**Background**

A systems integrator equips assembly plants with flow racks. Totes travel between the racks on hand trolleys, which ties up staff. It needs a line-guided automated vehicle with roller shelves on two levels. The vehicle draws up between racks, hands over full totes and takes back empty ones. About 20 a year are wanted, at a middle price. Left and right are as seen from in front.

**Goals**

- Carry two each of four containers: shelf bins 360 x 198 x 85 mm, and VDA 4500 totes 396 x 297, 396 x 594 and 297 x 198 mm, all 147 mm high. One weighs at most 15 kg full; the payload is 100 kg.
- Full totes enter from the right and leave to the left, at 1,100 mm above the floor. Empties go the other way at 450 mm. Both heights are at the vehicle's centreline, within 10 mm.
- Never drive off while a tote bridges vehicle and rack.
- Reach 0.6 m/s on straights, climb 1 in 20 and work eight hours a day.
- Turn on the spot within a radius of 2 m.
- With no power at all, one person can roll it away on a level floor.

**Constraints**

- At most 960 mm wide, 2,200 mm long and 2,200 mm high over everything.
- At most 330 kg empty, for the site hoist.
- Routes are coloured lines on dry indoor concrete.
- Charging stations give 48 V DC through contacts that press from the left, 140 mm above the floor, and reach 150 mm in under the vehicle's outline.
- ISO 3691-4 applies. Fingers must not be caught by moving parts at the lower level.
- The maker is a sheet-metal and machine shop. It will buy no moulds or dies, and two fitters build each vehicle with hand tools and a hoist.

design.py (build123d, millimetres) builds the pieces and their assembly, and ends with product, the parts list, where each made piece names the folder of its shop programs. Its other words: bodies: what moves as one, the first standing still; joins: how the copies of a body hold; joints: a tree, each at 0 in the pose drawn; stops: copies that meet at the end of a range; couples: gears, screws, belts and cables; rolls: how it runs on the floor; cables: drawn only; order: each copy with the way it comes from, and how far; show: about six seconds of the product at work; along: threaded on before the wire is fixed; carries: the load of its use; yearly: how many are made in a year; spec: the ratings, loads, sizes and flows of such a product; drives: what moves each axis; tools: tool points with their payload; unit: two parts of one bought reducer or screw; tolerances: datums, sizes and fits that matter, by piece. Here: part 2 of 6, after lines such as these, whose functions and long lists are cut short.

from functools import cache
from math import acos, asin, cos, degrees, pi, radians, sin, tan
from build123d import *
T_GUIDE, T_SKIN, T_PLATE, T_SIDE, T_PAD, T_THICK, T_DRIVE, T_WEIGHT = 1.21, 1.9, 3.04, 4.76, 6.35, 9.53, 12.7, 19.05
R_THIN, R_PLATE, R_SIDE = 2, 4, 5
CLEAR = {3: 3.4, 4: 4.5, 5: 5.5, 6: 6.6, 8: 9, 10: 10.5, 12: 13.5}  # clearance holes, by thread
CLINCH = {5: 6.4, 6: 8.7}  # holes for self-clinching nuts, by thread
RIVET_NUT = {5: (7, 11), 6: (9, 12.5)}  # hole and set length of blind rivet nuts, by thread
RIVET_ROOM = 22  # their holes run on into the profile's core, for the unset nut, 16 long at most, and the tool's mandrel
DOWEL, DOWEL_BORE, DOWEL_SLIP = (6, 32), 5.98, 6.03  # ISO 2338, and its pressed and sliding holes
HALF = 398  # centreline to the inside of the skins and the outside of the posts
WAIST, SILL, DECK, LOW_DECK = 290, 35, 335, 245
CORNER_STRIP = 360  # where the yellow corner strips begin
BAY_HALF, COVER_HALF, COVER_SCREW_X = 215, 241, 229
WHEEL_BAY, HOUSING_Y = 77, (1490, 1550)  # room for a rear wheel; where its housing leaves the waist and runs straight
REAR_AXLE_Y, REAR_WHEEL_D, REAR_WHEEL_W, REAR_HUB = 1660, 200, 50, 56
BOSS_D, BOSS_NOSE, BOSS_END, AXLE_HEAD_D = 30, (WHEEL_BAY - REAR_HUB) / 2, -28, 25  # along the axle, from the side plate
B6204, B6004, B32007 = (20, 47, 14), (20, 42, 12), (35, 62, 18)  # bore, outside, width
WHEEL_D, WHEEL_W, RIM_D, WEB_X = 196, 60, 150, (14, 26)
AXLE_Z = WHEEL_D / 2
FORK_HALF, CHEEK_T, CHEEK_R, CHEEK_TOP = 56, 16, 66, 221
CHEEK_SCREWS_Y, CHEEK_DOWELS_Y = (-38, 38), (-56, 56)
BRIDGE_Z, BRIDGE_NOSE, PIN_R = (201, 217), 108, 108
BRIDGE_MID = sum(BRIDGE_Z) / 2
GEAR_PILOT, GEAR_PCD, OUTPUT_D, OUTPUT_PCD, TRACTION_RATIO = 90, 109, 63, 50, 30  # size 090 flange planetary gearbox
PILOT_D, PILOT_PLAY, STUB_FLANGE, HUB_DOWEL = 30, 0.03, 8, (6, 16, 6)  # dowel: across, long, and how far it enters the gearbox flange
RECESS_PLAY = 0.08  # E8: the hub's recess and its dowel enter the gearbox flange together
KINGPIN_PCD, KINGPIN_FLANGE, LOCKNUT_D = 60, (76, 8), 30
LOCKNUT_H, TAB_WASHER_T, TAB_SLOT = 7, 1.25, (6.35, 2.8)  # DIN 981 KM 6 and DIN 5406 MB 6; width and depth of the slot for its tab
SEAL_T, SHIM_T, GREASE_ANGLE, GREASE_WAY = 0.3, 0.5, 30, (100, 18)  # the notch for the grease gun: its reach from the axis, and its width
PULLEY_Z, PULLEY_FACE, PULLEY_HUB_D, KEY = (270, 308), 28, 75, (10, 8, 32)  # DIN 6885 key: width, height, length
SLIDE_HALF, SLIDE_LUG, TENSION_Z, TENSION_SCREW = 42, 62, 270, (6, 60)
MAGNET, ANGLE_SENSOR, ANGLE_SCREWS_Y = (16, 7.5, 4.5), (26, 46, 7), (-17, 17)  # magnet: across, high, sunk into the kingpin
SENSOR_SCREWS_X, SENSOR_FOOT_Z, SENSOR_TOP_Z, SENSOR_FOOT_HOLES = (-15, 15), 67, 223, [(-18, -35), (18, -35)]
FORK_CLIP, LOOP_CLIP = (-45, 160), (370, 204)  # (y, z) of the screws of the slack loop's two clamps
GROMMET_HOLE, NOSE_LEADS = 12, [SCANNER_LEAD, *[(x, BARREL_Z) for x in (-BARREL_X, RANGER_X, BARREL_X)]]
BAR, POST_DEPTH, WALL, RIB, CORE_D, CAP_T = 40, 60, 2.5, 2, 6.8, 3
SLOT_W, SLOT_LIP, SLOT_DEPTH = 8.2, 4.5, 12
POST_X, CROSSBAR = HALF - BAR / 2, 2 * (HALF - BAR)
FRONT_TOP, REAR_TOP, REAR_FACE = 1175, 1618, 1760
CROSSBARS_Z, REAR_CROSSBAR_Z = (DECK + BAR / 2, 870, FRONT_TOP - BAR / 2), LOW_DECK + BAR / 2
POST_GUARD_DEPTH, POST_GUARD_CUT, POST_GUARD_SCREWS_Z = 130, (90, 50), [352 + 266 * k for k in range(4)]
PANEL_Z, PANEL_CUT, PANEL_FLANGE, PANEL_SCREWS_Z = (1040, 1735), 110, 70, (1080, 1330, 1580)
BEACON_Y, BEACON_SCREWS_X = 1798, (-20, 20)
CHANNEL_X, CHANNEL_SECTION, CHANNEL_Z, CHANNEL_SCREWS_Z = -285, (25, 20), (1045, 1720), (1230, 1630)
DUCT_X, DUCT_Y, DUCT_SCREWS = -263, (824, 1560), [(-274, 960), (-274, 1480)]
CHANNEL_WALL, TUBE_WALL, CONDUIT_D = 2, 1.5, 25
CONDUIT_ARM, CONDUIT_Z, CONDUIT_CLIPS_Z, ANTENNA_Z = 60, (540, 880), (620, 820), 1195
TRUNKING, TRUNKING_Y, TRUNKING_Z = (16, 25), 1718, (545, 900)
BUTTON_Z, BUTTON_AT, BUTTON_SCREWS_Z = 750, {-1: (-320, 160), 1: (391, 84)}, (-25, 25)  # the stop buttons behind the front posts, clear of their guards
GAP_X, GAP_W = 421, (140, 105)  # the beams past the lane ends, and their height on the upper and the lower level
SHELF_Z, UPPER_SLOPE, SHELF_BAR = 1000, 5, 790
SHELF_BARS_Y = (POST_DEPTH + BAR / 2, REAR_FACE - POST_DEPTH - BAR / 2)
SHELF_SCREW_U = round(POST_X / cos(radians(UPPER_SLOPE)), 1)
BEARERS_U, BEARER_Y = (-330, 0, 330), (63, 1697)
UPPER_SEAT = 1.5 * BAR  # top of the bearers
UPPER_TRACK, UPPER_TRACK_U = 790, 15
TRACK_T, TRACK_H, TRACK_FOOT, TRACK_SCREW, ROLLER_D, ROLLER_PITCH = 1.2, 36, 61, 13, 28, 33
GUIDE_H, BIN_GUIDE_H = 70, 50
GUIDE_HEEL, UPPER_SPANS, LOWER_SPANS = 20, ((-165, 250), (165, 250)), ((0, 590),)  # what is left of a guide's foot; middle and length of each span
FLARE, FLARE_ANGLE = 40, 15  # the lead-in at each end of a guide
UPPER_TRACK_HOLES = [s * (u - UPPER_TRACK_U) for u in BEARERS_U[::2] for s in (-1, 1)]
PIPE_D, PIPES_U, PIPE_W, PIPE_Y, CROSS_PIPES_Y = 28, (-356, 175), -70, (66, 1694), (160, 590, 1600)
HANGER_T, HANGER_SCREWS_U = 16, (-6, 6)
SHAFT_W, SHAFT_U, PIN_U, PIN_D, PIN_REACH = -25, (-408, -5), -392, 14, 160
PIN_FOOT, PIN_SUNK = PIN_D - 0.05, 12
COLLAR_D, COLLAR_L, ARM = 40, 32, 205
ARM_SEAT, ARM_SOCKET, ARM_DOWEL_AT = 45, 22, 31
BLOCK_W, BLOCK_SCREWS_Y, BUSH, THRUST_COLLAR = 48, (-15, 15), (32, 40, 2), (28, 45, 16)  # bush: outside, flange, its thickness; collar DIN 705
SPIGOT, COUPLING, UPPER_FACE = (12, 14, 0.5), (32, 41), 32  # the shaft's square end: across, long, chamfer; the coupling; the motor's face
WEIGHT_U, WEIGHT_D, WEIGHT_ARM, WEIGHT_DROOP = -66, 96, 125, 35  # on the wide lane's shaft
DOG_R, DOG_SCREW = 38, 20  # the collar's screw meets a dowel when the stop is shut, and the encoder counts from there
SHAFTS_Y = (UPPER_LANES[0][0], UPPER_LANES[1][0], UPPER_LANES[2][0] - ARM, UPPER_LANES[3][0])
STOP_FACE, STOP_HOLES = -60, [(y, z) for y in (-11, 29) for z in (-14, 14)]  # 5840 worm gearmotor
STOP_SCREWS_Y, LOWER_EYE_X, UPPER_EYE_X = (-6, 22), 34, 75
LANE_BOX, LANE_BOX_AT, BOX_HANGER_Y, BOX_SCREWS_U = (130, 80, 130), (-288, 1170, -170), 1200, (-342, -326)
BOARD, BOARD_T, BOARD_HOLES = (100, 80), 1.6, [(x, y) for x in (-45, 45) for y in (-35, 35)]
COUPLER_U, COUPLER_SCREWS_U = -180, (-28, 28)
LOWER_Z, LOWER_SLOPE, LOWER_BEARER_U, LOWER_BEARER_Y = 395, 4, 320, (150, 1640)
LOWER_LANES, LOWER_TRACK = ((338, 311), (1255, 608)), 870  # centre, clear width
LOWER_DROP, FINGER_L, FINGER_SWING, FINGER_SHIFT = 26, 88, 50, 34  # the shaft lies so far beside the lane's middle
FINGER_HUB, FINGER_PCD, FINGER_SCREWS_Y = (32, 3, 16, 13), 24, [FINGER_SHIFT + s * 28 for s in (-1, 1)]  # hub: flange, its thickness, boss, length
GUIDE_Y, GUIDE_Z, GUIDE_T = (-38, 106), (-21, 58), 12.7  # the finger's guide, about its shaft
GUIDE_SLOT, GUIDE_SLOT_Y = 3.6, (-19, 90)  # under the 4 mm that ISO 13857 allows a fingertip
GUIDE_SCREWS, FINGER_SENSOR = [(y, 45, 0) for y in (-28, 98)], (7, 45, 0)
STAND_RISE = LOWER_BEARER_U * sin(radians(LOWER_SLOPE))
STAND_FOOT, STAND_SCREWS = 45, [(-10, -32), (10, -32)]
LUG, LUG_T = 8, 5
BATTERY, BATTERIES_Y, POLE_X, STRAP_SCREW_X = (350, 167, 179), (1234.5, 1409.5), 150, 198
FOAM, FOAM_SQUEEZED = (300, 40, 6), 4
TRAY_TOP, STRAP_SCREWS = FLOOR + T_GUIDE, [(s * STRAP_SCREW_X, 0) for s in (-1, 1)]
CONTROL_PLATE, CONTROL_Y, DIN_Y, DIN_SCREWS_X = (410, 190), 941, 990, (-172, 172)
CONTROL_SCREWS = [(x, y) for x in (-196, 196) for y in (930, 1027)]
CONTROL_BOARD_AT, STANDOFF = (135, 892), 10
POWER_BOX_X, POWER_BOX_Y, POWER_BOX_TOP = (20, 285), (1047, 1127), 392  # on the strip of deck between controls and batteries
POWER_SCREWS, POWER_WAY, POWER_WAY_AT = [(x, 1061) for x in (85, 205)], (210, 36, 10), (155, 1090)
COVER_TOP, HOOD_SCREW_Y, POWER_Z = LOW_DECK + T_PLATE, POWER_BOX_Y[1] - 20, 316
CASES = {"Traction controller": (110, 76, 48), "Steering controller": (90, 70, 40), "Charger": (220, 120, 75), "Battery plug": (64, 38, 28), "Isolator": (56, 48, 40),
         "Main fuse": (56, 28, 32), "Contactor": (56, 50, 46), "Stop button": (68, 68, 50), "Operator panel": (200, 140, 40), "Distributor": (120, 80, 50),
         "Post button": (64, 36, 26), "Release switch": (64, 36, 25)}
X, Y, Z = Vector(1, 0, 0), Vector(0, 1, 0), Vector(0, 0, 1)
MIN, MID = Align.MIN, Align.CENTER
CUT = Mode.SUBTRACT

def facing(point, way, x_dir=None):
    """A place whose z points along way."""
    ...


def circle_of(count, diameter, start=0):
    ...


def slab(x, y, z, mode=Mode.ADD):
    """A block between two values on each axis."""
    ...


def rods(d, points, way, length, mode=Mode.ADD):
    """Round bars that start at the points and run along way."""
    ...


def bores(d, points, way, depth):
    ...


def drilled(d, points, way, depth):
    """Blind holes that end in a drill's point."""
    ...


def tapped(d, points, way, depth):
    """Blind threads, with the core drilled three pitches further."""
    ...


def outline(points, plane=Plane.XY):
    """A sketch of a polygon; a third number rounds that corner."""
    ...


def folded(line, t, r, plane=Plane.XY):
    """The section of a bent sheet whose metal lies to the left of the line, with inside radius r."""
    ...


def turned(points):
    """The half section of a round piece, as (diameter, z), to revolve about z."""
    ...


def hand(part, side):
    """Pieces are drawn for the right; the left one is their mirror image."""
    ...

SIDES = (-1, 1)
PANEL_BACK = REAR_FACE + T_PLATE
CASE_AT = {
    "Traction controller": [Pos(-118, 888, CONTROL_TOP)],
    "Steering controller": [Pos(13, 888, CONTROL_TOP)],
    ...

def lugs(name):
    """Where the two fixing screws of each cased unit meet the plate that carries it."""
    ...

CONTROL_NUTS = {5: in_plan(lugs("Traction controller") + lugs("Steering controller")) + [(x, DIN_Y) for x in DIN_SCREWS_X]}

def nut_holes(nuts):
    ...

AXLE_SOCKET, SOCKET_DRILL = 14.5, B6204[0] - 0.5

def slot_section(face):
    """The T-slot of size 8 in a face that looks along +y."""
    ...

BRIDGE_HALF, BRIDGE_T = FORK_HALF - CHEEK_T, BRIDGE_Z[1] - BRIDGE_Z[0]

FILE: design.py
BRIDGE_EDGE = [(BRIDGE_HALF, -CHEEK_R, 5), (BRIDGE_HALF, CHEEK_R, 5), (14, PIN_R + 13, 10), (-14, PIN_R + 13, 10), (-BRIDGE_HALF, CHEEK_R, 5), (-BRIDGE_HALF, -CHEEK_R, 5),
               (-30, -BRIDGE_NOSE, 5), (30, -BRIDGE_NOSE, 5)]
COUNTERBORE, LIMIT_PIN_BORE, NOSE_THREAD, CHEEK_THREAD, DOWEL_DEPTH, DOWEL_DRILL = (11, 7.5), 11.97, 12, 16, 17, 5.8


def make_fork_bridge():
    """Each cheek is screwed to one of its edges on two dowels, which line up the wheel's two bearings."""
    kingpin_screws = [(x, y, 0) for x, y in circle_of(6, KINGPIN_PCD)]
    with BuildPart() as bridge:
        extrude(outline(BRIDGE_EDGE), BRIDGE_T)
        bores(PILOT_D, [(0, 0, 0)], Z, BRIDGE_T)
        bores(CLEAR[6], kingpin_screws, Z, BRIDGE_T)
        bores(COUNTERBORE[0], kingpin_screws, Z, COUNTERBORE[1])
        for s in SIDES:
            screws_at, dowels_at = ([(s * BRIDGE_HALF, y, BRIDGE_T / 2) for y in ys] for ys in (CHEEK_SCREWS_Y, CHEEK_DOWELS_Y))
            tapped(8, screws_at, X * -s, CHEEK_THREAD)
            drilled(DOWEL_DRILL, dowels_at, X * -s, DOWEL_DEPTH + 2)
            bores(DOWEL_BORE, dowels_at, X * -s, DOWEL_DEPTH)
        bores(LIMIT_PIN_BORE, [(0, PIN_R, 0)], Z, BRIDGE_T)
        tapped(6, [(x, -BRIDGE_NOSE, BRIDGE_T / 2) for x in SENSOR_SCREWS_X], Y, NOSE_THREAD)
    return bridge.part


CHEEK_H = CHEEK_TOP - AXLE_Z
CHEEK_SCREWS, CHEEK_DOWELS = ([(y, BRIDGE_MID - AXLE_Z, 0) for y in ys] for ys in (CHEEK_SCREWS_Y, CHEEK_DOWELS_Y))
GEAR_HOLES = circle_of(8, GEAR_PCD, 22.5)
OUTPUT_DOWEL, *OUTPUT_HOLES = circle_of(8, OUTPUT_PCD)  # ISO 9409-1-50-7-M6


def cheek_section():
    with BuildSketch() as section:
        Circle(CHEEK_R)
        Rectangle(2 * CHEEK_R, CHEEK_H, align=(MID, MIN))
        fillet(section.vertices().group_by(Axis.Y)[-1], 3)
    return section.sketch


def make_gear_cheek():
    with BuildPart() as cheek:
        extrude(cheek_section(), -CHEEK_T)
        with Locations((0, 0, 0)):
            CounterSinkHole(GEAR_PILOT / 2, GEAR_PILOT / 2 + 0.5, CHEEK_T, 90)
        bores(5, [(x, y, 0) for x, y in GEAR_HOLES + [(FORK_CLIP[0], FORK_CLIP[1] - AXLE_Z)]], -Z, CHEEK_T)
        bores(CLEAR[8], CHEEK_SCREWS, -Z, CHEEK_T)
        bores(DOWEL_SLIP, CHEEK_DOWELS, -Z, CHEEK_T)
    return cheek.part


CHEEK_SHOULDER_D, CHEEK_WINDOW = 36, (40, 68)
CHEEK_SEAT = B6004[2] + 1  # the outer ring floats, as the gearbox's bearing locates the wheel


def make_bearing_cheek():
    """Its seat is open toward the wheel, so for a tyre change it slides off the bearing, which stays on the stub axle; the steering is left together."""
    with BuildPart() as cheek:
        extrude(cheek_section(), -CHEEK_T)
        with Locations((0, 0, 0)):
            CounterSinkHole(B6004[1] / 2, B6004[1] / 2 + 0.5, CHEEK_SEAT, 90)
        bores(CHEEK_SHOULDER_D, [(0, 0, 0)], -Z, CHEEK_T)
        bores(CHEEK_WINDOW[0], [(0, CHEEK_WINDOW[1], 0)], -Z, CHEEK_T)
        bores(CLEAR[8], CHEEK_SCREWS, -Z, CHEEK_T)
        bores(DOWEL_SLIP, CHEEK_DOWELS, -Z, CHEEK_T)
    return cheek.part


def hub_profile():
    edge, seat = WHEEL_W / 2, RIM_D - 0.1
    return [(RIM_D - 16, -edge), (seat - 2, -edge), (seat, 1 - edge), (seat, edge - 1), (seat - 2, edge), (OUTPUT_D + 1, edge), (OUTPUT_D + RECESS_PLAY, edge - 0.5),
            (OUTPUT_D + RECESS_PLAY, WEB_X[1]),
            (PILOT_D, WEB_X[1]), (PILOT_D, WEB_X[0] + 0.5), (PILOT_D + 1, WEB_X[0]), (RIM_D - 24, WEB_X[0]), (RIM_D - 16, WEB_X[0] - 4)]


HUB_SEAT, HUB_RECESS = [PILOT_D / 2 + 3, 0, WEB_X[1]], [(OUTPUT_D + RECESS_PLAY) / 2, 0, WEB_X[1] + 2]  # datums: the face and the wall that meet the gearbox flange


def make_wheel_hub():
    with BuildPart() as hub:
        revolve(turned(hub_profile()), Axis.Z)
        bores(CLEAR[6], [(x, y, WEB_X[0]) for x, y in OUTPUT_HOLES], Z, WEB_X[1] - WEB_X[0])
        bores(DOWEL_BORE, [(*OUTPUT_DOWEL, WEB_X[0])], Z, WEB_X[1] - WEB_X[0])
    return hub.part


STUB_BEARING, CIRCLIP = -BRIDGE_HALF - CHEEK_SEAT + 0.5, (19, 1.3)  # the bearing's outer face; groove for DIN 471 20 x 1.2
STUB_END = STUB_BEARING - 3


def stub_profile():
    face, shoulder, seat, (root, width) = WEB_X[0], STUB_BEARING + B6004[2], B6004[0] + 0.01, CIRCLIP  # k5
    return [(0, STUB_END), (seat - 1, STUB_END), (seat, STUB_END + 0.5),
            (seat, STUB_BEARING - width), (root, STUB_BEARING - width), (root, STUB_BEARING), (seat, STUB_BEARING),
            (seat, shoulder), (25, shoulder), (25, face - STUB_FLANGE - 3), (31, face - STUB_FLANGE), (OUTPUT_D, face - STUB_FLANGE),
            (OUTPUT_D, face), (PILOT_D - PILOT_PLAY, face), (PILOT_D - PILOT_PLAY, face + 4.5), (PILOT_D - 1, face + 5), (0, face + 5)]


def make_stub_axle():
    """A key reaches its screws past the bearing."""
    with BuildPart() as stub:
        revolve(turned(stub_profile()), Axis.Z)
        bores(CLEAR[6], [(x, y, WEB_X[0]) for x, y in OUTPUT_HOLES], -Z, STUB_FLANGE)
    return stub.part


def make_sensor_bracket():
    with BuildPart() as bracket:
        extrude(folded([(-55, SENSOR_FOOT_Z), (0, SENSOR_FOOT_Z), (0, SENSOR_TOP_Z)], T_PLATE, R_PLATE, Plane.YZ), 30, both=True)
        with BuildSketch(Plane.XZ):
            with Locations(*[(x, BRIDGE_MID) for x in SENSOR_SCREWS_X]):  # slots set the sensor's height
                SlotOverall(16, CLEAR[6], rotation=90)
        extrude(amount=T_PLATE, mode=CUT)
        bores(CLEAR[5], [(x, y, SENSOR_FOOT_Z) for x, y in SENSOR_FOOT_HOLES], Z, T_PLATE)
    return bracket.part


REAR_AXLE_Z = (BOSS_NOSE - AXLE_SOCKET + 2, BOSS_NOSE + REAR_HUB, WHEEL_BAY + 3)  # tip, shoulder, head


def rear_axle_profile():
    (tip, shoulder, end), seat, head = REAR_AXLE_Z, B6204[0] - 0.02, AXLE_HEAD_D - 0.04  # g6 in the bearings and the boss, f7 in the wheel housing
    return [(CLEAR[10], tip), (seat - 2, tip), (seat, tip + 2), (seat, shoulder), (head - 0.6, shoulder), (head, shoulder + 0.5), (head, end - 0.5), (head - 1, end), (CLEAR[10], end)]


def make_rear_axle():
    """Goes in from outside. One screw through it clamps both inner rings to the boss, while its head floats in the wheel housing, whatever the bay's width."""
    with BuildPart() as axle:
        revolve(turned(rear_axle_profile()), Axis.Z)
    return axle.part


def wheel_spacer_profile():
    bore, end = B6204[0] + 0.2, REAR_HUB / 2 - B6204[2]
    half = [(bore, end - 0.5), (bore + 1, end), (27, end), (27, 4), (40, 4)]
    return [(d, -z) for d, z in half] + half[::-1]


def make_wheel_spacer():
    """Lies between the inner rings; its collar keeps it in the middle of the hub until the axle is in."""
    with BuildPart() as spacer:
        revolve(turned(wheel_spacer_profile()), Axis.Z)
    return spacer.part


# ---------------------------------------------------------------- electrical carriers

def make_battery_tray():
    half = BATTERY[1] / 2 + R_THIN + T_GUIDE
    with BuildPart() as tray:
        extrude(folded([(-half, 30), (-half, 0), (half, 0), (half, 30)], T_GUIDE, R_THIN, Plane.YZ), BAY_HALF - 6, both=True)
        bores(CLEAR[6], [(x, y, 0) for x, y in STRAP_SCREWS], Z, T_GUIDE)
    return tray.part


def make_battery_strap():
    leg, top, toe = BATTERY[0] / 2 + 0.5, BATTERY[2] + FOAM_SQUEEZED, BAY_HALF - 6
    with BuildPart() as strap:
        extrude(folded([(-toe, 0), (-leg, 0), (-leg, top), (leg, top), (leg, 0), (toe, 0)], T_SKIN, R_THIN, Plane.XZ), 20, both=True)
        bores(CLEAR[6], [(x, y, 0) for x, y in STRAP_SCREWS], Z, T_SKIN)
    return strap.part


def make_control_plate():
    with BuildPart() as plate:
        with BuildSketch():
            with Locations((0, CONTROL_Y)):
                RectangleRounded(*CONTROL_PLATE, 6)
            with Locations(*CONTROL_SCREWS):
                Circle(CLEAR[5] / 2, mode=CUT)
            nut_holes(CONTROL_NUTS)
            with Locations(CONTROL_BOARD_AT), Locations(*BOARD_HOLES):  # clinch standoffs
                Circle(4.2 / 2, mode=CUT)
        extrude(amount=T_PLATE)
    return plate.part


POWER_UNITS = ("Battery plug", "Isolator", "Main fuse", "Contactor")
UNDER_HOOD, HOOD_INSIDE = POWER_BOX_TOP - T_SKIN, (POWER_BOX_X[0] + T_SKIN, POWER_BOX_X[1] - T_SKIN)
POWER_FOOT_X = (HOOD_INSIDE[0] + 10, HOOD_INSIDE[1] - 10)


def make_power_back():
    """Its foot lies under the hood, round the cable way, so that the bays before and behind it are open from above."""
    (left, right), back, front, knee = HOOD_INSIDE, POWER_BOX_Y[1], HOOD_SCREW_Y - 12, LOW_DECK + 22
    with BuildPart() as plate:
        extrude(folded([(right, front), (right, back), (left, back), (left, front)], T_PLATE, R_PLATE, Plane.XY.offset(knee)), UNDER_HOOD - knee)
        extrude(folded([(POWER_BOX_Y[0] + 5, LOW_DECK), (back, LOW_DECK), (back, knee)], T_PLATE, R_PLATE, Plane.YZ.offset(POWER_FOOT_X[0])), POWER_FOOT_X[1] - POWER_FOOT_X[0])
        with BuildSketch(Plane.XY.offset(LOW_DECK)), Locations(POWER_WAY_AT):
            RectangleRounded(POWER_WAY[0] + 4, POWER_WAY[1] + 4, POWER_WAY[2] + 2)
        extrude(amount=T_PLATE, mode=CUT)
        bores(CLINCH[5], [p for name in POWER_UNITS for p in lugs(name)], Y, T_PLATE)
        bores(22.5, [CASE_AT["Isolator"][0].position], Y, T_PLATE)
        bores(CLINCH[5], [(left, HOOD_SCREW_Y, POWER_Z)], X, right - left)
        bores(CLEAR[5], [(*p, LOW_DECK) for p in POWER_SCREWS], Z, T_PLATE)
    return plate.part


def make_power_hood():
    """Screwed on from both sides, it lifts off between the lower tracks."""
    (left, right), (front, back), bend = POWER_BOX_X, POWER_BOX_Y, R_THIN + T_SKIN
    relief = bend + 2
    with BuildPart() as hood:
        extrude(folded([(left, back), (left, front), (right, front), (right, back)], T_SKIN, R_THIN, Plane.XY.offset(LOW_DECK)), POWER_BOX_TOP - relief - LOW_DECK)
        extrude(folded([(back, POWER_BOX_TOP), (front, POWER_BOX_TOP), (front, POWER_BOX_TOP - relief)], T_SKIN, R_THIN, Plane.YZ.offset(left + relief)),
                right - left - 2 * relief)
        slab((left, right), (front + relief, back), (UNDER_HOOD, POWER_BOX_TOP))
        for x in (left, right - T_SKIN):
            slab((x, x + T_SKIN), (front + relief, back), (POWER_BOX_TOP - relief, UNDER_HOOD - 0.5))
        bores(CLEAR[5], [(left, HOOD_SCREW_Y, POWER_Z)], X, right - left)
    return hood.part


def make_lane_board():
    with BuildPart() as board:
        with BuildSketch():
            Rectangle(*BOARD)
            with Locations(*BOARD_HOLES):
                Circle(3.2 / 2, mode=CUT)
        extrude(amount=BOARD_T)
    return board.part


def make_box_hanger():
    u, drop = BEARERS_U[0], LANE_BOX_AT[2] + LANE_BOX[2] / 2
    web = u + BAR / 2 + R_SIDE + 1
    line = [(u - BAR / 2, UPPER_SEAT), (web, UPPER_SEAT), (web, drop + T_SIDE), (u - BAR / 2, drop + T_SIDE)]
    with BuildPart() as hanger:
        extrude(folded(line, T_SIDE, R_SIDE, Plane.XZ), 25, both=True)
        bores(CLEAR[6], [(u, 0, UPPER_SEAT)], Z, T_SIDE)
        bores(CLEAR[5], [(x, 0, drop) for x in BOX_SCREWS_U], Z, T_SIDE)
    return hanger.part


def channel_section(width, height):
    half = [(width / 2, 0), (width / 2, height), (width / 2 - CHANNEL_WALL, height), (width / 2 - CHANNEL_WALL, CHANNEL_WALL)]
    return outline(half + [(-x, y) for x, y in half[::-1]])


def make_duct():
    with BuildPart() as duct:
        extrude(channel_section(BAR, BAR), DUCT_Y[1] - DUCT_Y[0])
        bores(CLEAR[5], [(x - DUCT_X, 0, y - DUCT_Y[0]) for x, y in DUCT_SCREWS], Y, CHANNEL_WALL)
    return duct.part


CHANNEL_SCREW_X = 5


def make_panel_channel():
    with BuildPart() as channel:
        extrude(channel_section(*CHANNEL_SECTION), CHANNEL_Z[1] - CHANNEL_Z[0])
        bores(CLEAR[5], [(CHANNEL_SCREW_X, 0, z - CHANNEL_Z[0]) for z in CHANNEL_SCREWS_Z], Y, CHANNEL_WALL)
    return channel.part


def make_tube(d, length, wall=TUBE_WALL):
    with BuildPart() as tube:
        with BuildSketch():
            Circle(d / 2)
            Circle(d / 2 - wall, mode=CUT)
        extrude(amount=length)
    return tube.part


def make_conduit():
    return make_tube(CONDUIT_D, CONDUIT_Z[1] - CONDUIT_Z[0])


def make_antenna_bracket():
    with BuildPart() as bracket:
        extrude(folded([(0, -45), (0, 0), (-45, 0)], T_PLATE, R_PLATE, Plane.YZ), 15, both=True)
        bores(CLEAR[6], [(0, 0, -30)], -Y, T_PLATE)
        bores(12, [(0, -30, 0)], -Z, T_PLATE)  # M12 x 1
    return bracket.part


# ---------------------------------------------------------------- rack

@cache
def profile_section(depth=BAR):
    """40 x 40 with one slot and three closed faces, or 40 x 60 with a core and a slot at each narrow face; the first core lies at the origin
    and its slot toward +y. The ribs inside are those of the supplier's section"""
    face, middle = BAR / 2, (BAR - depth) / 2
    cores = [Pos(0, 0)] + [Pos(0, 2 * middle) * Rot(0, 0, 180)] * (depth > BAR)
    slot, slot_walls = slot_section(face), outline([(12.5, face), (12.5, 10), (8, 5.5), (-8, 5.5), (-12.5, 10), (-12.5, face)])
    with BuildSketch() as voids:
        with Locations((0, middle)):
            Rectangle(BAR - 2 * WALL, depth - 2 * WALL)
            if depth > BAR:
                Rectangle(BAR, RIB, mode=CUT)
                Rectangle(10, depth - BAR, mode=CUT)
            else:
                for angle in (-135, 135):
                    Rectangle(RIB, BAR, rotation=angle, align=(MID, MIN), mode=CUT)
        with Locations(*cores):
            with Locations((0, 0.5)):
                Circle(6.5, mode=CUT)
            add(slot_walls, mode=CUT)
        fillet(voids.vertices(), 1.2)
    with BuildSketch() as section:
        with Locations((0, middle)):
            RectangleRounded(BAR, depth, 4)
        add(voids.sketch, mode=CUT)
        with Locations(*cores):
            add(slot, mode=CUT)
            Circle(CORE_D / 2, mode=CUT)
    return section.sketch


CORE_THREAD, ACCESS_D, ACCESS_DEPTH = 26, 14, 30  # a screw's head goes in past the core and bears on the far wall
SECOND_CORE = BAR - POST_DEPTH
FRONT_POST = (FRONT_TOP - CAP_T - DECK, [z - DECK for z in CROSSBARS_Z])
REAR_POST = (REAR_TOP - CAP_T - LOW_DECK, [REAR_CROSSBAR_Z - LOW_DECK])


def make_post(length, crossbars, outside):
    """The crossbars' screws go in through the face that looks along outside."""
    stations = [(outside * BAR / 2, SECOND_CORE, z) for z in crossbars]
    with BuildPart() as post:
        extrude(profile_section(POST_DEPTH), length)
        drilled(ACCESS_D, stations, X * -outside, ACCESS_DEPTH)
        bores(CLEAR[8], stations, X * -outside, BAR)
        bores(8, [(0, 0, 0)], Z, CORE_THREAD)
    return post.part


def make_front_post(side):
    return make_post(*FRONT_POST, side)


def make_rear_post(side):
    return make_post(*REAR_POST, -side)


def make_tapped_bar(length):
    with BuildPart() as bar:
        extrude(profile_section(), length)
        bores(8, [(0, 0, 0)], Z, CORE_THREAD)
        bores(8, [(0, 0, length)], -Z, CORE_THREAD)
    return bar.part


def make_crossbar():
    return make_tapped_bar(CROSSBAR)


def make_lower_bearer():
    return make_tapped_bar(LOWER_BEARER_Y[1] - LOWER_BEARER_Y[0])


def shelf_bar_screws(end):
    return [(-end * BAR / 2, 0, SHELF_BAR / 2 + s * SHELF_SCREW_U) for s in SIDES]


def shelf_bar_nuts(end):
    """Where its rivet nuts lie, for the hangers and, in the front bar, the coupler; and the way into each hole."""
    holes = [(-end, u + offset) for u in PIPES_U for offset in HANGER_SCREWS_U] + [(-1, COUPLER_U + u) for u in COUPLER_SCREWS_U if end < 0]
    return [((face * BAR / 2, 0, SHELF_BAR / 2 + u), X * -face) for face, u in holes]


def make_shelf_bar(end):
    with BuildPart() as bar:
        extrude(profile_section(), SHELF_BAR)
        drilled(ACCESS_D, shelf_bar_screws(end), X * end, ACCESS_DEPTH)
        bores(CLEAR[8], shelf_bar_screws(end), X * end, BAR)
        for point, way in shelf_bar_nuts(end):
            drilled(RIVET_NUT[5][0], [point], way, RIVET_ROOM)
    return bar.part


BEARER_SCREWS = [(0, BAR / 2, BEARER_Y[1] - y) for y in SHELF_BARS_Y]


def block_nuts(face):
    return [(face * BAR / 2, 0, BEARER_Y[1] - y - offset) for y in SHAFTS_Y for offset in BLOCK_SCREWS_Y]


def make_upper_bearer(face=0):
    """The stop shafts' blocks are screwed to rivet nuts in the face that looks along face."""
    with BuildPart() as bar:
        extrude(profile_section(), BEARER_Y[1] - BEARER_Y[0])
        bores(ACCESS_D, BEARER_SCREWS, -Y, SLOT_LIP)
        bores(CLEAR[8], BEARER_SCREWS, -Y, BAR)
        if face:
            drilled(RIVET_NUT[6][0], block_nuts(face), X * -face, RIVET_ROOM)
    return bar.part


def make_stop_bearer():
    return make_upper_bearer(1)


def make_middle_bearer():
    return make_upper_bearer(-1)


def make_button_bracket(side):
    """Turns a front post's stop button outward."""
    (x, y), half = BUTTON_AT[side], CASES["Post button"][0] / 2 + 2 * LUG
    web = x + T_PLATE * (side < 0)
    with BuildPart() as bracket:
        extrude(folded([(side * POST_X - 12, POST_DEPTH), (web, POST_DEPTH), (web, y + 18)], T_PLATE, R_PLATE), half, both=True)
        bores(CLEAR[5], [(side * POST_X, POST_DEPTH, z) for z in BUTTON_SCREWS_Z], Y, T_PLATE)
        bores(5, [(web, y, s * (half - LUG)) for s in SIDES], -X, T_PLATE)
    return bracket.part


def make_post_guard(side):
    """On the low side, where the totes leave, the guard reaches past the post and covers the end of the stops' frame."""
    outside, depth, (run, fall) = HALF + T_SKIN, POST_GUARD_DEPTH if side < 0 else POST_DEPTH, POST_GUARD_CUT
    with BuildPart() as guard:
        extrude(folded([(CORNER_STRIP, -T_SKIN), (outside, -T_SKIN), (outside, depth)], T_SKIN, R_THIN, Plane.XY.offset(DECK)), FRONT_TOP - DECK)
        if side < 0:
            extrude(outline([(depth - run, FRONT_TOP), (depth, FRONT_TOP), (depth, FRONT_TOP - fall)], Plane.YZ.offset(HALF)), T_SKIN, mode=CUT)
        bores(CLEAR[5], [(POST_X, 0, z) for z in POST_GUARD_SCREWS_Z], -Y, T_SKIN)
    return hand(guard.part, side)


BEACON_LEAD = (CHANNEL_X - 2, 1685)
PANEL_STUDS = lugs("Stop button") + lugs("Operator panel") + lugs("Distributor")
CHANNEL_SCREWS = [(CHANNEL_X + CHANNEL_SCREW_X, z) for z in CHANNEL_SCREWS_Z]


def make_rear_panel():
    low, top = PANEL_Z
    neck, shoulder = HALF - PANEL_CUT, top - R_PLATE - T_PLATE - 8
    edge = [(HALF, low, 5), (HALF, shoulder - PANEL_CUT + 8), (neck, shoulder)]
    with BuildPart() as panel:
        extrude(outline(edge + [(-p[0], *p[1:]) for p in edge[::-1]], Plane.XZ.offset(-PANEL_BACK)), T_PLATE)
        extrude(folded([(REAR_FACE + PANEL_FLANGE, top), (REAR_FACE, top), (REAR_FACE, shoulder)], T_PLATE, R_PLATE, Plane.YZ), neck, both=True)  # flange
        bores(CLEAR[5], [(s * POST_X, PANEL_BACK, z) for s in SIDES for z in PANEL_SCREWS_Z], -Y, T_PLATE)
        bores(5, PANEL_STUDS, -Y, T_PLATE)  # self-clinching studs, flush with the front
        bores(CLINCH[5], [(x, PANEL_BACK, z) for x, z in CHANNEL_SCREWS], -Y, T_PLATE)
        bores(GROMMET_HOLE, [(BEACON_LEAD[0], PANEL_BACK, BEACON_LEAD[1])], -Y, T_PLATE)
        bores(CLEAR[5], [(x, BEACON_Y, top) for x in BEACON_SCREWS_X], -Z, T_PLATE)
        bores(12.5, [(0, BEACON_Y, top)], -Z, T_PLATE)  # gland, M12
    return panel.part


def make_stand(end, side):
    """Carries one end of a lower bearer; its slot sets the slope."""
    height = LOWER_Z - side * STAND_RISE - (DECK if end < 0 else LOW_DECK)
    with BuildPart() as stand:
        extrude(folded([(-STAND_FOOT, 0), (0, 0), (0, round(height) + 20)], T_PLATE, R_PLATE, Plane.YZ), BAR / 2, both=True)
        with BuildSketch(Plane.XZ):
            with Locations((0, round(height) + (-6 if side < 0 else 2))):
                SlotOverall(33 if side < 0 else 21, CLEAR[8], rotation=90)
        extrude(amount=T_PLATE, mode=CUT)
        bores(CLEAR[6], [(x, y, 0) for x, y in STAND_SCREWS], Z, T_PLATE)
    return stand.part


def make_guide(length, holes, spans, height=GUIDE_H):
    """Its foot reaches under the track on each bearer, and is cut back along the spans between them."""
    half, knee, low = length / 2 - FLARE, length / 2 - FLARE + 6, R_THIN + T_GUIDE + 3
    tip = (length / 2, -(length / 2 - knee) * tan(radians(FLARE_ANGLE)))
    with BuildPart() as guide:
        extrude(folded([tip, (knee, 0), (-knee, 0), (-tip[0], tip[1])], T_GUIDE, R_THIN, Plane.XY.offset(low)), height - low)
        fillet(guide.edges().filter_by(lambda e: abs(e.center().X) > length / 2 - 1 and e.length < 2), 8)
        extrude(folded([(-T_GUIDE, low), (-T_GUIDE, 0), (TRACK_FOOT, 0)], T_GUIDE, R_THIN, Plane.YZ), half, both=True)
        bores(CLEAR[6], [(x, TRACK_SCREW, 0) for x in holes], Z, T_GUIDE)
        with BuildSketch():
            for middle, span in spans:
                with Locations((middle, GUIDE_HEEL)):
                    RectangleRounded(span, TRACK_FOOT, 8, align=(MID, MIN))
        extrude(amount=T_GUIDE, mode=CUT)
    return guide.part


def make_upper_guide():
    return make_guide(UPPER_TRACK, UPPER_TRACK_HOLES, UPPER_SPANS)


def make_bin_guide():
    return make_guide(UPPER_TRACK, UPPER_TRACK_HOLES, UPPER_SPANS, BIN_GUIDE_H)


def make_lower_guide():
    return make_guide(LOWER_TRACK, (-LOWER_BEARER_U, LOWER_BEARER_U), LOWER_SPANS)


# ---------------------------------------------------------------- tote stops

CROSS_PIPE = PIPES_U[1] - PIPES_U[0] - PIPE_D - 3


def make_long_pipe():
    return make_tube(PIPE_D, PIPE_Y[1] - PIPE_Y[0])


def make_cross_pipe():
    return make_tube(PIPE_D, CROSS_PIPE)


HANGER_R, HANGER_BORE, HANGER_TOP = 20, PIPE_D + 0.2, 12 - PIPE_W


def hanger_section():
    with BuildSketch() as section:
        Circle(HANGER_R)
        RectangleRounded(24, HANGER_TOP, 3, align=(MID, MIN))
        fillet(section.vertices().filter_by(lambda v: 10 < v.Y < HANGER_R), 10)
    return section.sketch


def make_pipe_hanger():
    with BuildPart() as hanger:
        extrude(hanger_section(), -HANGER_T)
        bores(HANGER_BORE, [(0, 0, 0)], -Z, HANGER_T)
        bores(CLEAR[5], [(u, -PIPE_W, 0) for u in HANGER_SCREWS_U], -Z, HANGER_T)
        bores(6, [(0, -HANGER_R, -HANGER_T / 2)], Y, HANGER_R)
    return hanger.part


SHAFT_L, SQUARE_PLAY, WEIGHT_THREAD = SHAFT_U[1] - SHAFT_U[0], 0.04, 14


def make_stop_shaft():
    across, length, lead_in = SPIGOT
    with BuildPart() as shaft:
        rods(PIPE_D, [(0, 0, 0)], Z, SHAFT_L - length)
        with BuildSketch(Plane.XY.offset(SHAFT_L - length)):  # the square that the coupling drives
            Rectangle(across - SQUARE_PLAY, across - SQUARE_PLAY)
        extrude(amount=length)
        chamfer(shaft.edges().group_by(Axis.Z)[-1], lead_in)
        bores(PIN_D, [(0, PIPE_D / 2, PIN_U - SHAFT_U[0])], -Y, PIPE_D)
        bores(6, [(0, 0, 0)], Z, PIN_U - SHAFT_U[0])  # the pin's set screw
        tapped(6, [(-PIPE_D / 2, 0, WEIGHT_U - SHAFT_U[0])], X, WEIGHT_THREAD)  # for the counterweight
    return shaft.part


def eye_section(reach, width=COLLAR_D):
    """A bar that is round at the shaft."""
    with BuildSketch() as section:
        Circle(width / 2)
        Rectangle(width, reach, align=(MID, MIN))
        fillet(section.vertices().group_by(Axis.Y)[-1], 3)
    return section.sketch


BLOCK_TOP, BLOCK_COUNTERBORE = BAR - SHAFT_W + 12, (11, 6.5)
BLOCK_SCREWS = [(y, BAR - SHAFT_W, 0) for y in BLOCK_SCREWS_Y]


def thrust_section():
    return eye_section(BLOCK_TOP, BLOCK_W)


def bearing_section():
    half = [(BLOCK_W / 2, BLOCK_TOP, 3), (BLOCK_W / 2, -14, 20), (10, -DOG_R - 12, 8)]
    return outline(half + [(-x, y, r) for x, y, r in half[::-1]])

def make_block(section, hole, at):
    """The two blocks of a shaft take the knock of a tote and its moment into the bearers; only torque reaches the gearmotor."""
    with BuildPart() as block:
        extrude(section, -HANGER_T)
        with Locations((0, 0, 0)):
            CounterSinkHole(BUSH[0] / 2, BUSH[0] / 2 + 0.5, HANGER_T, 90)
        bores(CLEAR[6], BLOCK_SCREWS, -Z, HANGER_T)
        bores(BLOCK_COUNTERBORE[0], BLOCK_SCREWS, -Z, BLOCK_COUNTERBORE[1])
        bores(hole, [(0, at, 0)], -Z, HANGER_T)
    return block.part


def make_thrust_block():
    return make_block(thrust_section(), DOWEL_BORE, DOG_R)


def make_bearing_block():
    return make_block(bearing_section(), 12, -DOG_R)  # M12 x 1 for the shut sensor


WEIGHT_BOSS, WEIGHT_BORE = 25, PIPE_D + 1


def make_counterweight():
    """Outweighs the wide lane's arm and pin, 1.2 Nm against 0.9, so that this stop falls shut if its drive lets go."""
    with BuildPart() as weight:
        with BuildSketch():
            RectangleRounded(2 * WEIGHT_BOSS, 2 * WEIGHT_BOSS, 8)
            Rectangle(WEIGHT_ARM, 26, rotation=180 + WEIGHT_DROOP, align=(MIN, MID))
            with PolarLocations(WEIGHT_ARM, 1, 180 + WEIGHT_DROOP):
                Circle(WEIGHT_D / 2)
            with Locations((0, (PIPE_D - WEIGHT_BORE) / 2)):  # its screw seats it on the shaft
                Circle(WEIGHT_BORE / 2, mode=CUT)
        extrude(amount=T_WEIGHT / 2, both=True)
        bores(CLEAR[6], [(0, WEIGHT_BOSS, 0)], -Y, WEIGHT_BOSS)
    return weight.part


ARM_JOINT_BORE = PIPE_D + 0.1


def make_arm_joint():
    with BuildPart() as joint:
        extrude(eye_section(ARM_SEAT), -COLLAR_L)
        bores(ARM_JOINT_BORE, [(0, 0, 0)], -Z, COLLAR_L)
        bores(ARM_SOCKET, [(0, ARM_SEAT, -COLLAR_L / 2)], -Y, ARM_SEAT)
        bores(DOWEL_BORE, [(0, ARM_DOWEL_AT, 0)], -Z, COLLAR_L)
    return joint.part


def collar_profile():
    bore, end = PIPE_D + 0.2, COLLAR_L / 2
    return [(bore, -end), (COLLAR_D - 3, -end), (COLLAR_D, 1.5 - end), (COLLAR_D, end - 1.5), (COLLAR_D - 3, end), (bore + 1, end), (bore, end - 0.5)]


def make_stop_collar():
    with BuildPart() as collar:
        revolve(turned(collar_profile()), Axis.Z)
        bores(PIN_D + 0.5, [(0, 0, 0)], Y, COLLAR_D / 2)
    return collar.part


def foot_profile(seat):
    """The end of pin and arm that enters a reamed cross hole; z is measured from the axis of the shaft."""
    return [(0, -PIN_SUNK), (PIN_FOOT - 2, -PIN_SUNK), (PIN_FOOT, 1 - PIN_SUNK), (PIN_FOOT, seat)]


def pin_profile():
    return foot_profile(PIPE_D / 2) + [(PIN_D, PIPE_D / 2), (PIN_D, PIN_REACH - 2), (PIN_D - 4, PIN_REACH), (0, PIN_REACH)]


def make_stop_pin():
    with BuildPart() as pin:
        revolve(turned(pin_profile()), Axis.Z)
    return pin.part


ARM_END = ARM + COLLAR_L / 2


def arm_profile():
    root, spigot = PIPE_D / 2 + 0.5, ARM_SOCKET - 0.05
    return foot_profile(root) + [(spigot - 1, root), (spigot, root + 0.5), (spigot, ARM_SEAT), (PIPE_D - 1, ARM_SEAT), (PIPE_D, ARM_SEAT + 0.5),
                                 (PIPE_D, ARM_END - 1), (PIPE_D - 2, ARM_END), (0, ARM_END)]


def make_stop_arm():
    with BuildPart() as arm:
        revolve(turned(arm_profile()), Axis.Z)
        bores(PIN_D, [(0, PIPE_D / 2, ARM)], -Y, PIPE_D)
        bores(6, [(0, 0, ARM_END)], -Z, ARM_END - ARM)  # the pin's set screw
        bores(DOWEL_SLIP, [(ARM_SOCKET / 2, 0, ARM_DOWEL_AT)], -X, ARM_SOCKET)
    return arm.part


FINGER_HOLES = circle_of(4, FINGER_PCD, 45)
HUB_POCKET, FINGER_SENSOR_SUNK = (FINGER_HUB[0] + 2, 10), T_SIDE + T_PLATE - 0.3  # across and deep; the sensor's face lies just under the slot's wall
HUB_WAY = FINGER_HUB[2] + 3  # the boss and its set screw run clear wherever the guide sits on its screws
STOP_PLATE_HOLES, SUNK_HEAD = [(-y, z, 0) for y, z in STOP_HOLES], 9  # for ISO 10642 M4


def make_stop_finger():
    """A sector that never leaves its slot: only a fin with a round back rises from it, and no edge closes on another."""
    reach = 2 * FINGER_L
    with BuildPart() as finger:
        with BuildSketch() as sector:
            Circle(FINGER_L)
            add(outline([(0, 0), (0, reach), (reach * tan(radians(FINGER_SWING + 2)), reach)]), mode=Mode.INTERSECT)
            fillet(sector.vertices().filter_by(lambda v: Vector(v).length > 1), 4)
            Circle(FINGER_HUB[0] / 2)
            Circle(8.5 / 2, mode=CUT)
            with Locations(*FINGER_HOLES):
                Circle(4 / 2, mode=CUT)
        extrude(amount=T_PLATE / 2, both=True)
    return finger.part


def guide_section():
    return outline([(GUIDE_Y[a], GUIDE_Z[b], 4) for a, b in ((0, 0), (1, 0), (1, 1), (0, 1))])


def make_finger_guide():
    """Covers the hub and the finger's whole sweep, and takes the knock of a tote; the slot is open below, so that dirt falls out."""
    with BuildPart() as guide:
        extrude(guide_section(), -GUIDE_T)
        slab(GUIDE_SLOT_Y, GUIDE_Z, (-GUIDE_SLOT, 0), CUT)
        bores(HUB_POCKET[0], [(0, 0, 0)], -Z, HUB_POCKET[1])
        bores(HUB_WAY, [(0, 0, 0)], -Z, GUIDE_T)
        bores(CLEAR[6], GUIDE_SCREWS, -Z, GUIDE_T)
    return guide.part


def make_stop_plate():
    """Carries the gearmotor, and is the inner wall of the finger's slot."""
    with BuildPart() as plate:
        extrude(guide_section(), T_PLATE)
        bores(14, [(0, 0, 0)], Z, T_PLATE)
        bores(12.5, [FINGER_SENSOR], Z, T_PLATE)
        bores(CLEAR[6], GUIDE_SCREWS, Z, T_PLATE)
        with Locations(*[facing(p, -Z) for p in STOP_PLATE_HOLES]):
            CounterSinkHole(CLEAR[4] / 2, SUNK_HEAD / 2, T_PLATE, 90)
    return plate.part


def make_tab(reach):
    with BuildPart() as tab:
        with BuildSketch():
            with Locations((reach / 2, 0)):
                RectangleRounded(reach + 28, 24, 5)
            Circle(CLEAR[6] / 2, mode=CUT)
            with Locations((reach, 0)):  # M12 x 1
                Circle(12 / 2, mode=CUT)
        extrude(amount=T_PLATE)
    return tab.part


def make_photocell_tab():
    return make_tab(UPPER_EYE_X)


def make_gap_tab():
    return make_tab(GAP_X - POST_X)


def make_upper_motor_bracket():
    """Lies on a bearer and hangs a stop's gearmotor beside it."""
    drop = UPPER_SEAT - SHAFT_W
    with BuildPart() as bracket:
        extrude(folded([(UPPER_FACE, -drop - 21), (UPPER_FACE, T_PLATE), (-BAR / 2, T_PLATE)], T_PLATE, R_PLATE, Plane.XZ.offset(-8)), 30, both=True)
        bores(CLEAR[6], [(0, y, 0) for y in STOP_SCREWS_Y], Z, T_PLATE)
        bores(14, [(UPPER_FACE, 0, -drop)], -X, T_PLATE)
        bores(CLEAR[4], [(UPPER_FACE, y, z - drop) for y, z in STOP_HOLES], -X, T_PLATE)
    return bracket.part


def make_lower_motor_bracket():
    """Lies on the low bearer"""
    top, knee, tail = GUIDE_Z[1] - LOWER_DROP, STOP_FACE + 15, LOWER_EYE_X + 14
    half = [(STOP_FACE, GUIDE_Y[1] - FINGER_SHIFT), (knee, GUIDE_Y[1] - FINGER_SHIFT), (BAR / 2, 38, 5), (BAR / 2, 14, 3), (tail, 14, 5)]
    with BuildPart() as bracket:
        extrude(folded([(STOP_FACE, top), (STOP_FACE, 0), (tail, 0)], T_SIDE, R_SIDE, Plane.XZ.offset(-GUIDE_Y[1])), GUIDE_Y[1] - GUIDE_Y[0])
        extrude(outline([(x, FINGER_SHIFT + s * y, *r) for s in SIDES for x, y, *r in half[::s]]), top, mode=Mode.INTERSECT)
        bores(CLEAR[6], [(0, y, 0) for y in FINGER_SCREWS_Y], Z, T_SIDE)
        bores(12, [(LOWER_EYE_X, FINGER_SHIFT, 0)], Z, T_SIDE)  # M12 x 1
        for d, points in ((6, GUIDE_SCREWS), (12, [FINGER_SENSOR])):  # M6 and M12 x 1
            bores(d, [(STOP_FACE, y, z - LOWER_DROP) for y, z, _ in points], X, T_SIDE)
    return bracket.part


# ---------------------------------------------------------------- bought parts

KEY_SIZE = {3: 2.5, 4: 3, 5: 4, 6: 5, 8: 6, 10: 8}
CAP_HEAD = {3: 5.5, 4: 7, 5: 8.5, 6: 10, 8: 13, 10: 16}
BUTTON_HEAD = {4: (7.6, 2.2, 2.5), 5: (9.5, 2.75, 3), 6: (10.5, 3.3, 4), 8: (14, 4.4, 5), 10: (17.5, 5.5, 6)}  # across, high, key


def shank(d, length):
    return [(0, -length), (d - 0.8, -length), (d, 0.4 - length), (d, 0)]


def socket(key, top, depth):
    extrude(Plane.XY.offset(top) * outline(circle_of(6, key / cos(pi / 6))), -depth, mode=CUT)


def make_cap_screw(d, length):
    with BuildPart() as screw:
        revolve(turned(shank(d, length) + [(CAP_HEAD[d], 0), (CAP_HEAD[d], 0.9 * d), (CAP_HEAD[d] - 0.2 * d, d), (0, d)]), Axis.Z)
        socket(KEY_SIZE[d], d, 0.55 * d)
    return screw.part


def make_button_screw(d, length):
    across, high, key = BUTTON_HEAD[d]
    with BuildPart() as screw:
        revolve(turned(shank(d, length) + [(across, 0), (across, 0.15 * high), (0.85 * across, 0.5 * high), (0.5 * across, high), (0, high)]), Axis.Z)
        socket(key, high, 0.6 * high)
    return screw.part


def make_set_screw(d, length):
    with BuildPart() as screw:
        revolve(turned(shank(d, length) + [(0, 0)]), Axis.Z)
        socket(d / 2, 0, 0.39 * length)
    return screw.part


def make_sunk_screw(d, length):
    head = 2.24 * d
    with BuildPart() as screw:
        revolve(turned([*shank(d, length)[:3], (d, (d - head) / 2), (head, 0), (0, 0)]), Axis.Z)
        socket(BUTTON_HEAD[d][2], 0, 0.4 * d)
    return screw.part


def make_tension_screw():
    with BuildPart() as screw:
        revolve(turned(shank(*TENSION_SCREW) + [(0, 0)]), Axis.Z)
        extrude(outline(circle_of(6, 10 / cos(pi / 6))), 4)
    return screw.part


def make_ring(bore, outside, width):
    """Washers, standoffs and the rings of ball bearings."""
    return make_tube(outside, width, (outside - bore) / 2)


def make_round(points):
    with BuildPart() as part:
        revolve(turned(points), Axis.Z)
    return part.part


def make_taper_cone():
    return make_round([(B32007[0], 0), (52, 0), (45, B32007[2]), (B32007[0], B32007[2])])


def make_taper_cup():
    return make_round([(52.1, 0), (B32007[1], 0), (B32007[1], B32007[2]), (45.1, B32007[2])])


def make_bearing_seal():
    """Clamped with the cone; its rim runs on the face of the cup."""
    lip, rise = 0.05, 1
    return make_round([(B32007[0] + 0.05, 0), (46, 0), (48, rise), (58, rise), (59.4, lip), (60, lip), (58.3, rise + SEAL_T), (47.8, rise + SEAL_T), (45.8, SEAL_T),
                       (B32007[0] + 0.05, SEAL_T)])


def make_grease_nipple():
    with BuildPart() as nipple:
        revolve(turned([(0, -4), (6, -4), (6, 3), (4.2, 3), (4.2, 5), (6.5, 7), (4, 9.5), (0, 9.5)]), Axis.Z)
        extrude(outline(circle_of(6, 7 / cos(pi / 6))), 3)
    return nipple.part


def make_angle_sensor():
    with BuildPart() as sensor:
        with BuildSketch():
            RectangleRounded(*ANGLE_SENSOR[:2], 6)
            with Locations(*[(0, y) for y in ANGLE_SCREWS_Y]):
                Circle(CLEAR[4] / 2, mode=CUT)
        extrude(amount=ANGLE_SENSOR[2])
    return sensor.part


def make_rivet_nut(d):
    """Its sunk head and the bulge behind the wall are left off"""
    across, length = RIVET_NUT[d]
    return make_round([(d, -length), (across - 0.6, -length), (across, 1 - length), (across, 0), (d, 0)])


def make_hex_spacer(length):
    with BuildPart() as spacer:
        extrude(outline(circle_of(6, 8 / cos(pi / 6))), length)
        revolve(turned(shank(5, 7) + [(0, 0)]), Axis.Z)
        bores(5, [(0, 0, length)], -Z, 11)
    return spacer.part


def make_bush():
    outside, flange_d, flange_t = BUSH
    bore = PIPE_D + 0.1
    return make_round([(bore, -HANGER_T), (outside - 1, -HANGER_T), (outside + 0.04, 1 - HANGER_T), (outside + 0.04, 0), (flange_d, 0), (flange_d, flange_t), (bore, flange_t)])


def make_coupling():
    """Two clamping hubs, with a square bore and a D-shaped one, and the disc between them."""
    (d, length), hub = COUPLING, 14.5
    with BuildPart() as coupling:
        revolve(turned([(0, 0), (d, 0), (d, hub), (d - 2, hub), (d - 2, length - hub), (d, length - hub), (d, length), (0, length)]), Axis.Z)
        with BuildSketch():
            Rectangle(SPIGOT[0], SPIGOT[0])
        extrude(amount=hub, mode=CUT)
        with BuildSketch(Plane.XY.offset(length - hub)):
            Circle(8 / 2)
            with Locations((0, -7)):
                Rectangle(8, 8, mode=CUT)
        extrude(amount=hub, mode=CUT)
        bores(7, [(11, 4, z) for z in (hub / 2, length - hub / 2)], Y, d / 2)  # their clamping screws
    return coupling.part


def make_dowel(d, length):
    return make_round([(0, 0), (0.8 * d, 0), (d, 0.1 * d), (d, length - 0.1 * d), (0.8 * d, length), (0, length)])


def make_clinch_nut(d):
    across, high = {5: (8.7, 2), 6: (11, 4)}[d]
    return make_round([(d, -0.9), (CLINCH[d], -0.9), (CLINCH[d], 0), (across, 0), (across, high), (d, high)])


def make_clinch_stud():
    """Its flat head, which sinks into the sheet, is left off"""
    return make_round([(0, 0), (5, 0), (5, 14.4), (3.8, 15), (0, 15)])


def make_nylon_nut():
    with BuildPart() as nut:
        extrude(outline(circle_of(6, 8 / cos(pi / 6))), 4.7)
        revolve(turned([(0, 4.7), (7.5, 4.7), (6.4, 6.2), (0, 6.2)]), Axis.Z)
        bores(5, [(0, 0, 0)], Z, 6.2)
    return nut.part


def make_circlip():
    with BuildPart() as clip:
        with BuildSketch():
            with Locations((0, -0.5)):
                Circle(CIRCLIP[0] / 2 + 2.5)
            with Locations(*[(s * 3.2, CIRCLIP[0] / 2 + 1.8) for s in SIDES]):  # eyes for the pliers
                Circle(2.4)
                Circle(1, mode=CUT)
            Circle(CIRCLIP[0] / 2, mode=CUT)
            Rectangle(2, 20, align=(MID, MIN), mode=CUT)
        extrude(amount=-1.2)
    return clip.part


def make_thrust_collar():
    bore, outside, width = THRUST_COLLAR
    with BuildPart() as collar:
        revolve(turned([(bore + 0.05, -width / 2), (outside, -width / 2), (outside, width / 2), (bore + 0.05, width / 2)]), Axis.Z)
        bores(8, [(0, 0, 0)], Y, outside / 2)
    return collar.part


def make_key():
    with BuildPart() as key:
        with BuildSketch(Plane.YZ):
            SlotOverall(KEY[2], KEY[0], rotation=90)
        extrude(amount=KEY[1])
    return key.part


NUT_SLOT_R = 20.5


def make_locknut():
    with BuildPart() as nut:
        revolve(turned([(LOCKNUT_D, 0), (38, 0), (45, 2), (45, LOCKNUT_H), (LOCKNUT_D, LOCKNUT_H)]), Axis.Z)
        with PolarLocations(NUT_SLOT_R, 4):
            Box(4, 5, LOCKNUT_H, align=(MIN, MID, MIN), mode=CUT)
    return nut.part


def make_tab_washer():
    """One outer tab is bent up into a slot of the nut; the others are drawn flat"""
    with BuildPart() as washer:
        with BuildSketch():
            with PolarLocations(NUT_SLOT_R, 12, 360 / 13, 360 * 12 / 13):
                Rectangle(8, 4.6)
            Circle(NUT_SLOT_R)
            Circle(LOCKNUT_D / 2 + 0.1, mode=CUT)
            with Locations((-LOCKNUT_D / 2, 0)):
                Rectangle(5, 5)
        extrude(amount=TAB_WASHER_T)
        slab((NUT_SLOT_R - 1, NUT_SLOT_R + TAB_WASHER_T), (-2.3, 2.3), (0, TAB_WASHER_T))
        slab((NUT_SLOT_R, NUT_SLOT_R + TAB_WASHER_T), (-2.3, 2.3), (0, 5))
    return washer.part


FINGER_SET_Z = 8.5


def make_finger_hub():
    flange, thick, boss, length = FINGER_HUB
    with BuildPart() as hub:
        revolve(turned([(8.03, 0), (flange, 0), (flange, thick), (boss, thick), (boss, length), (8.03, length)]), Axis.Z)
        bores(CLEAR[4] - 0.3, [(x, y, 0) for x, y in FINGER_HOLES], Z, thick)
        bores(4, [(0, 0, FINGER_SET_Z)], Y, boss)
    return hub.part


def make_deck_plug(d):
    return make_round([(0, -3), (d - 0.6, -3), (d + 0.4, -2), (d + 0.4, 0), (d + 4, 0), (d + 3, 1), (0, 1)])


def make_slot_nut(d):
    half = [(3.9, -1), (3.9, -SLOT_LIP), (6.75, -SLOT_LIP), (6.75, -10.5)]
    with BuildPart() as nut:
        extrude(outline(half + [(-x, z) for x, z in half[::-1]], Plane.XZ), 10, both=True)
        bores(d, [(0, 0, 0)], -Z, SLOT_DEPTH)
        rods(3, [(0, 7.5, -SLOT_DEPTH)], Z, 2)  # the sprung ball that keeps it in its place
    return nut.part


def make_end_cap(depth):
    with BuildPart() as cap:
        with BuildSketch():
            with Locations((0, (BAR - depth) / 2)):
                RectangleRounded(BAR, depth, 4)
        extrude(amount=CAP_T)
        rods(CORE_D + 0.4, [(0, 0, 0)], -Z, 9)
    return cap.part


def make_pipe_plug():
    return make_round([(0, -12), (PIPE_D - 4, -12), (PIPE_D - 2.4, -11), (PIPE_D - 2.4, 0), (PIPE_D, 0), (PIPE_D, 3, 2), (0, 3)])


def make_tee_joint():
    with BuildPart() as joint:
        rods(PIPE_D + 8, [(0, -20, 0)], Y, 40)
        rods(PIPE_D + 7, [(0, 0, 0)], X, 52)
        rods(10, [(22, 0, -21)], Z, 42)  # its clamping bolt
        bores(PIPE_D, [(0, -20, 0)], Y, 40)
        bores(PIPE_D, [(PIPE_D / 2 + 1.5, 0, 0)], X, 40)
    return joint.part


def make_swivel_joint():
    rise = SHAFT_W - PIPE_W
    with BuildPart() as joint:
        rods(PIPE_D + 8, [(0, -20, 0)], Y, 40)
        rods(PIPE_D + 8, [(-19, 0, rise)], X, 38)
        rods(26, [(0, 0, 0)], Z, rise)
        bores(PIPE_D, [(0, -20, 0)], Y, 40)
        bores(PIPE_D + 0.3, [(-19, 0, rise)], X, 38)
    return joint.part


CLIP_RISE, CLIP_ARM = 16, 24
CLAMP_RISE, CLAMP_ARM = 14, 22


def make_clip(arm, bore=25, rise=CLIP_RISE):
    with BuildPart() as clip:
        slab((-8, arm), (-8, 8), (0, 5))
        rods(2 * rise - 2, [(arm, -8, rise)], Y, 16)
        bores(bore, [(arm, -8, rise)], Y, 16)
        bores(CLEAR[6 if arm > CLIP_ARM else 5], [(0, 0, 0)], Z, 5)
    return clip.part


def make_trunking():
    with BuildPart() as trunking:
        with BuildSketch():
            RectangleRounded(*TRUNKING, 2)
            RectangleRounded(TRUNKING[0] - 2, TRUNKING[1] - 2, 1, mode=CUT)
        extrude(amount=TRUNKING_Z[1] - TRUNKING_Z[0])
    return trunking.part
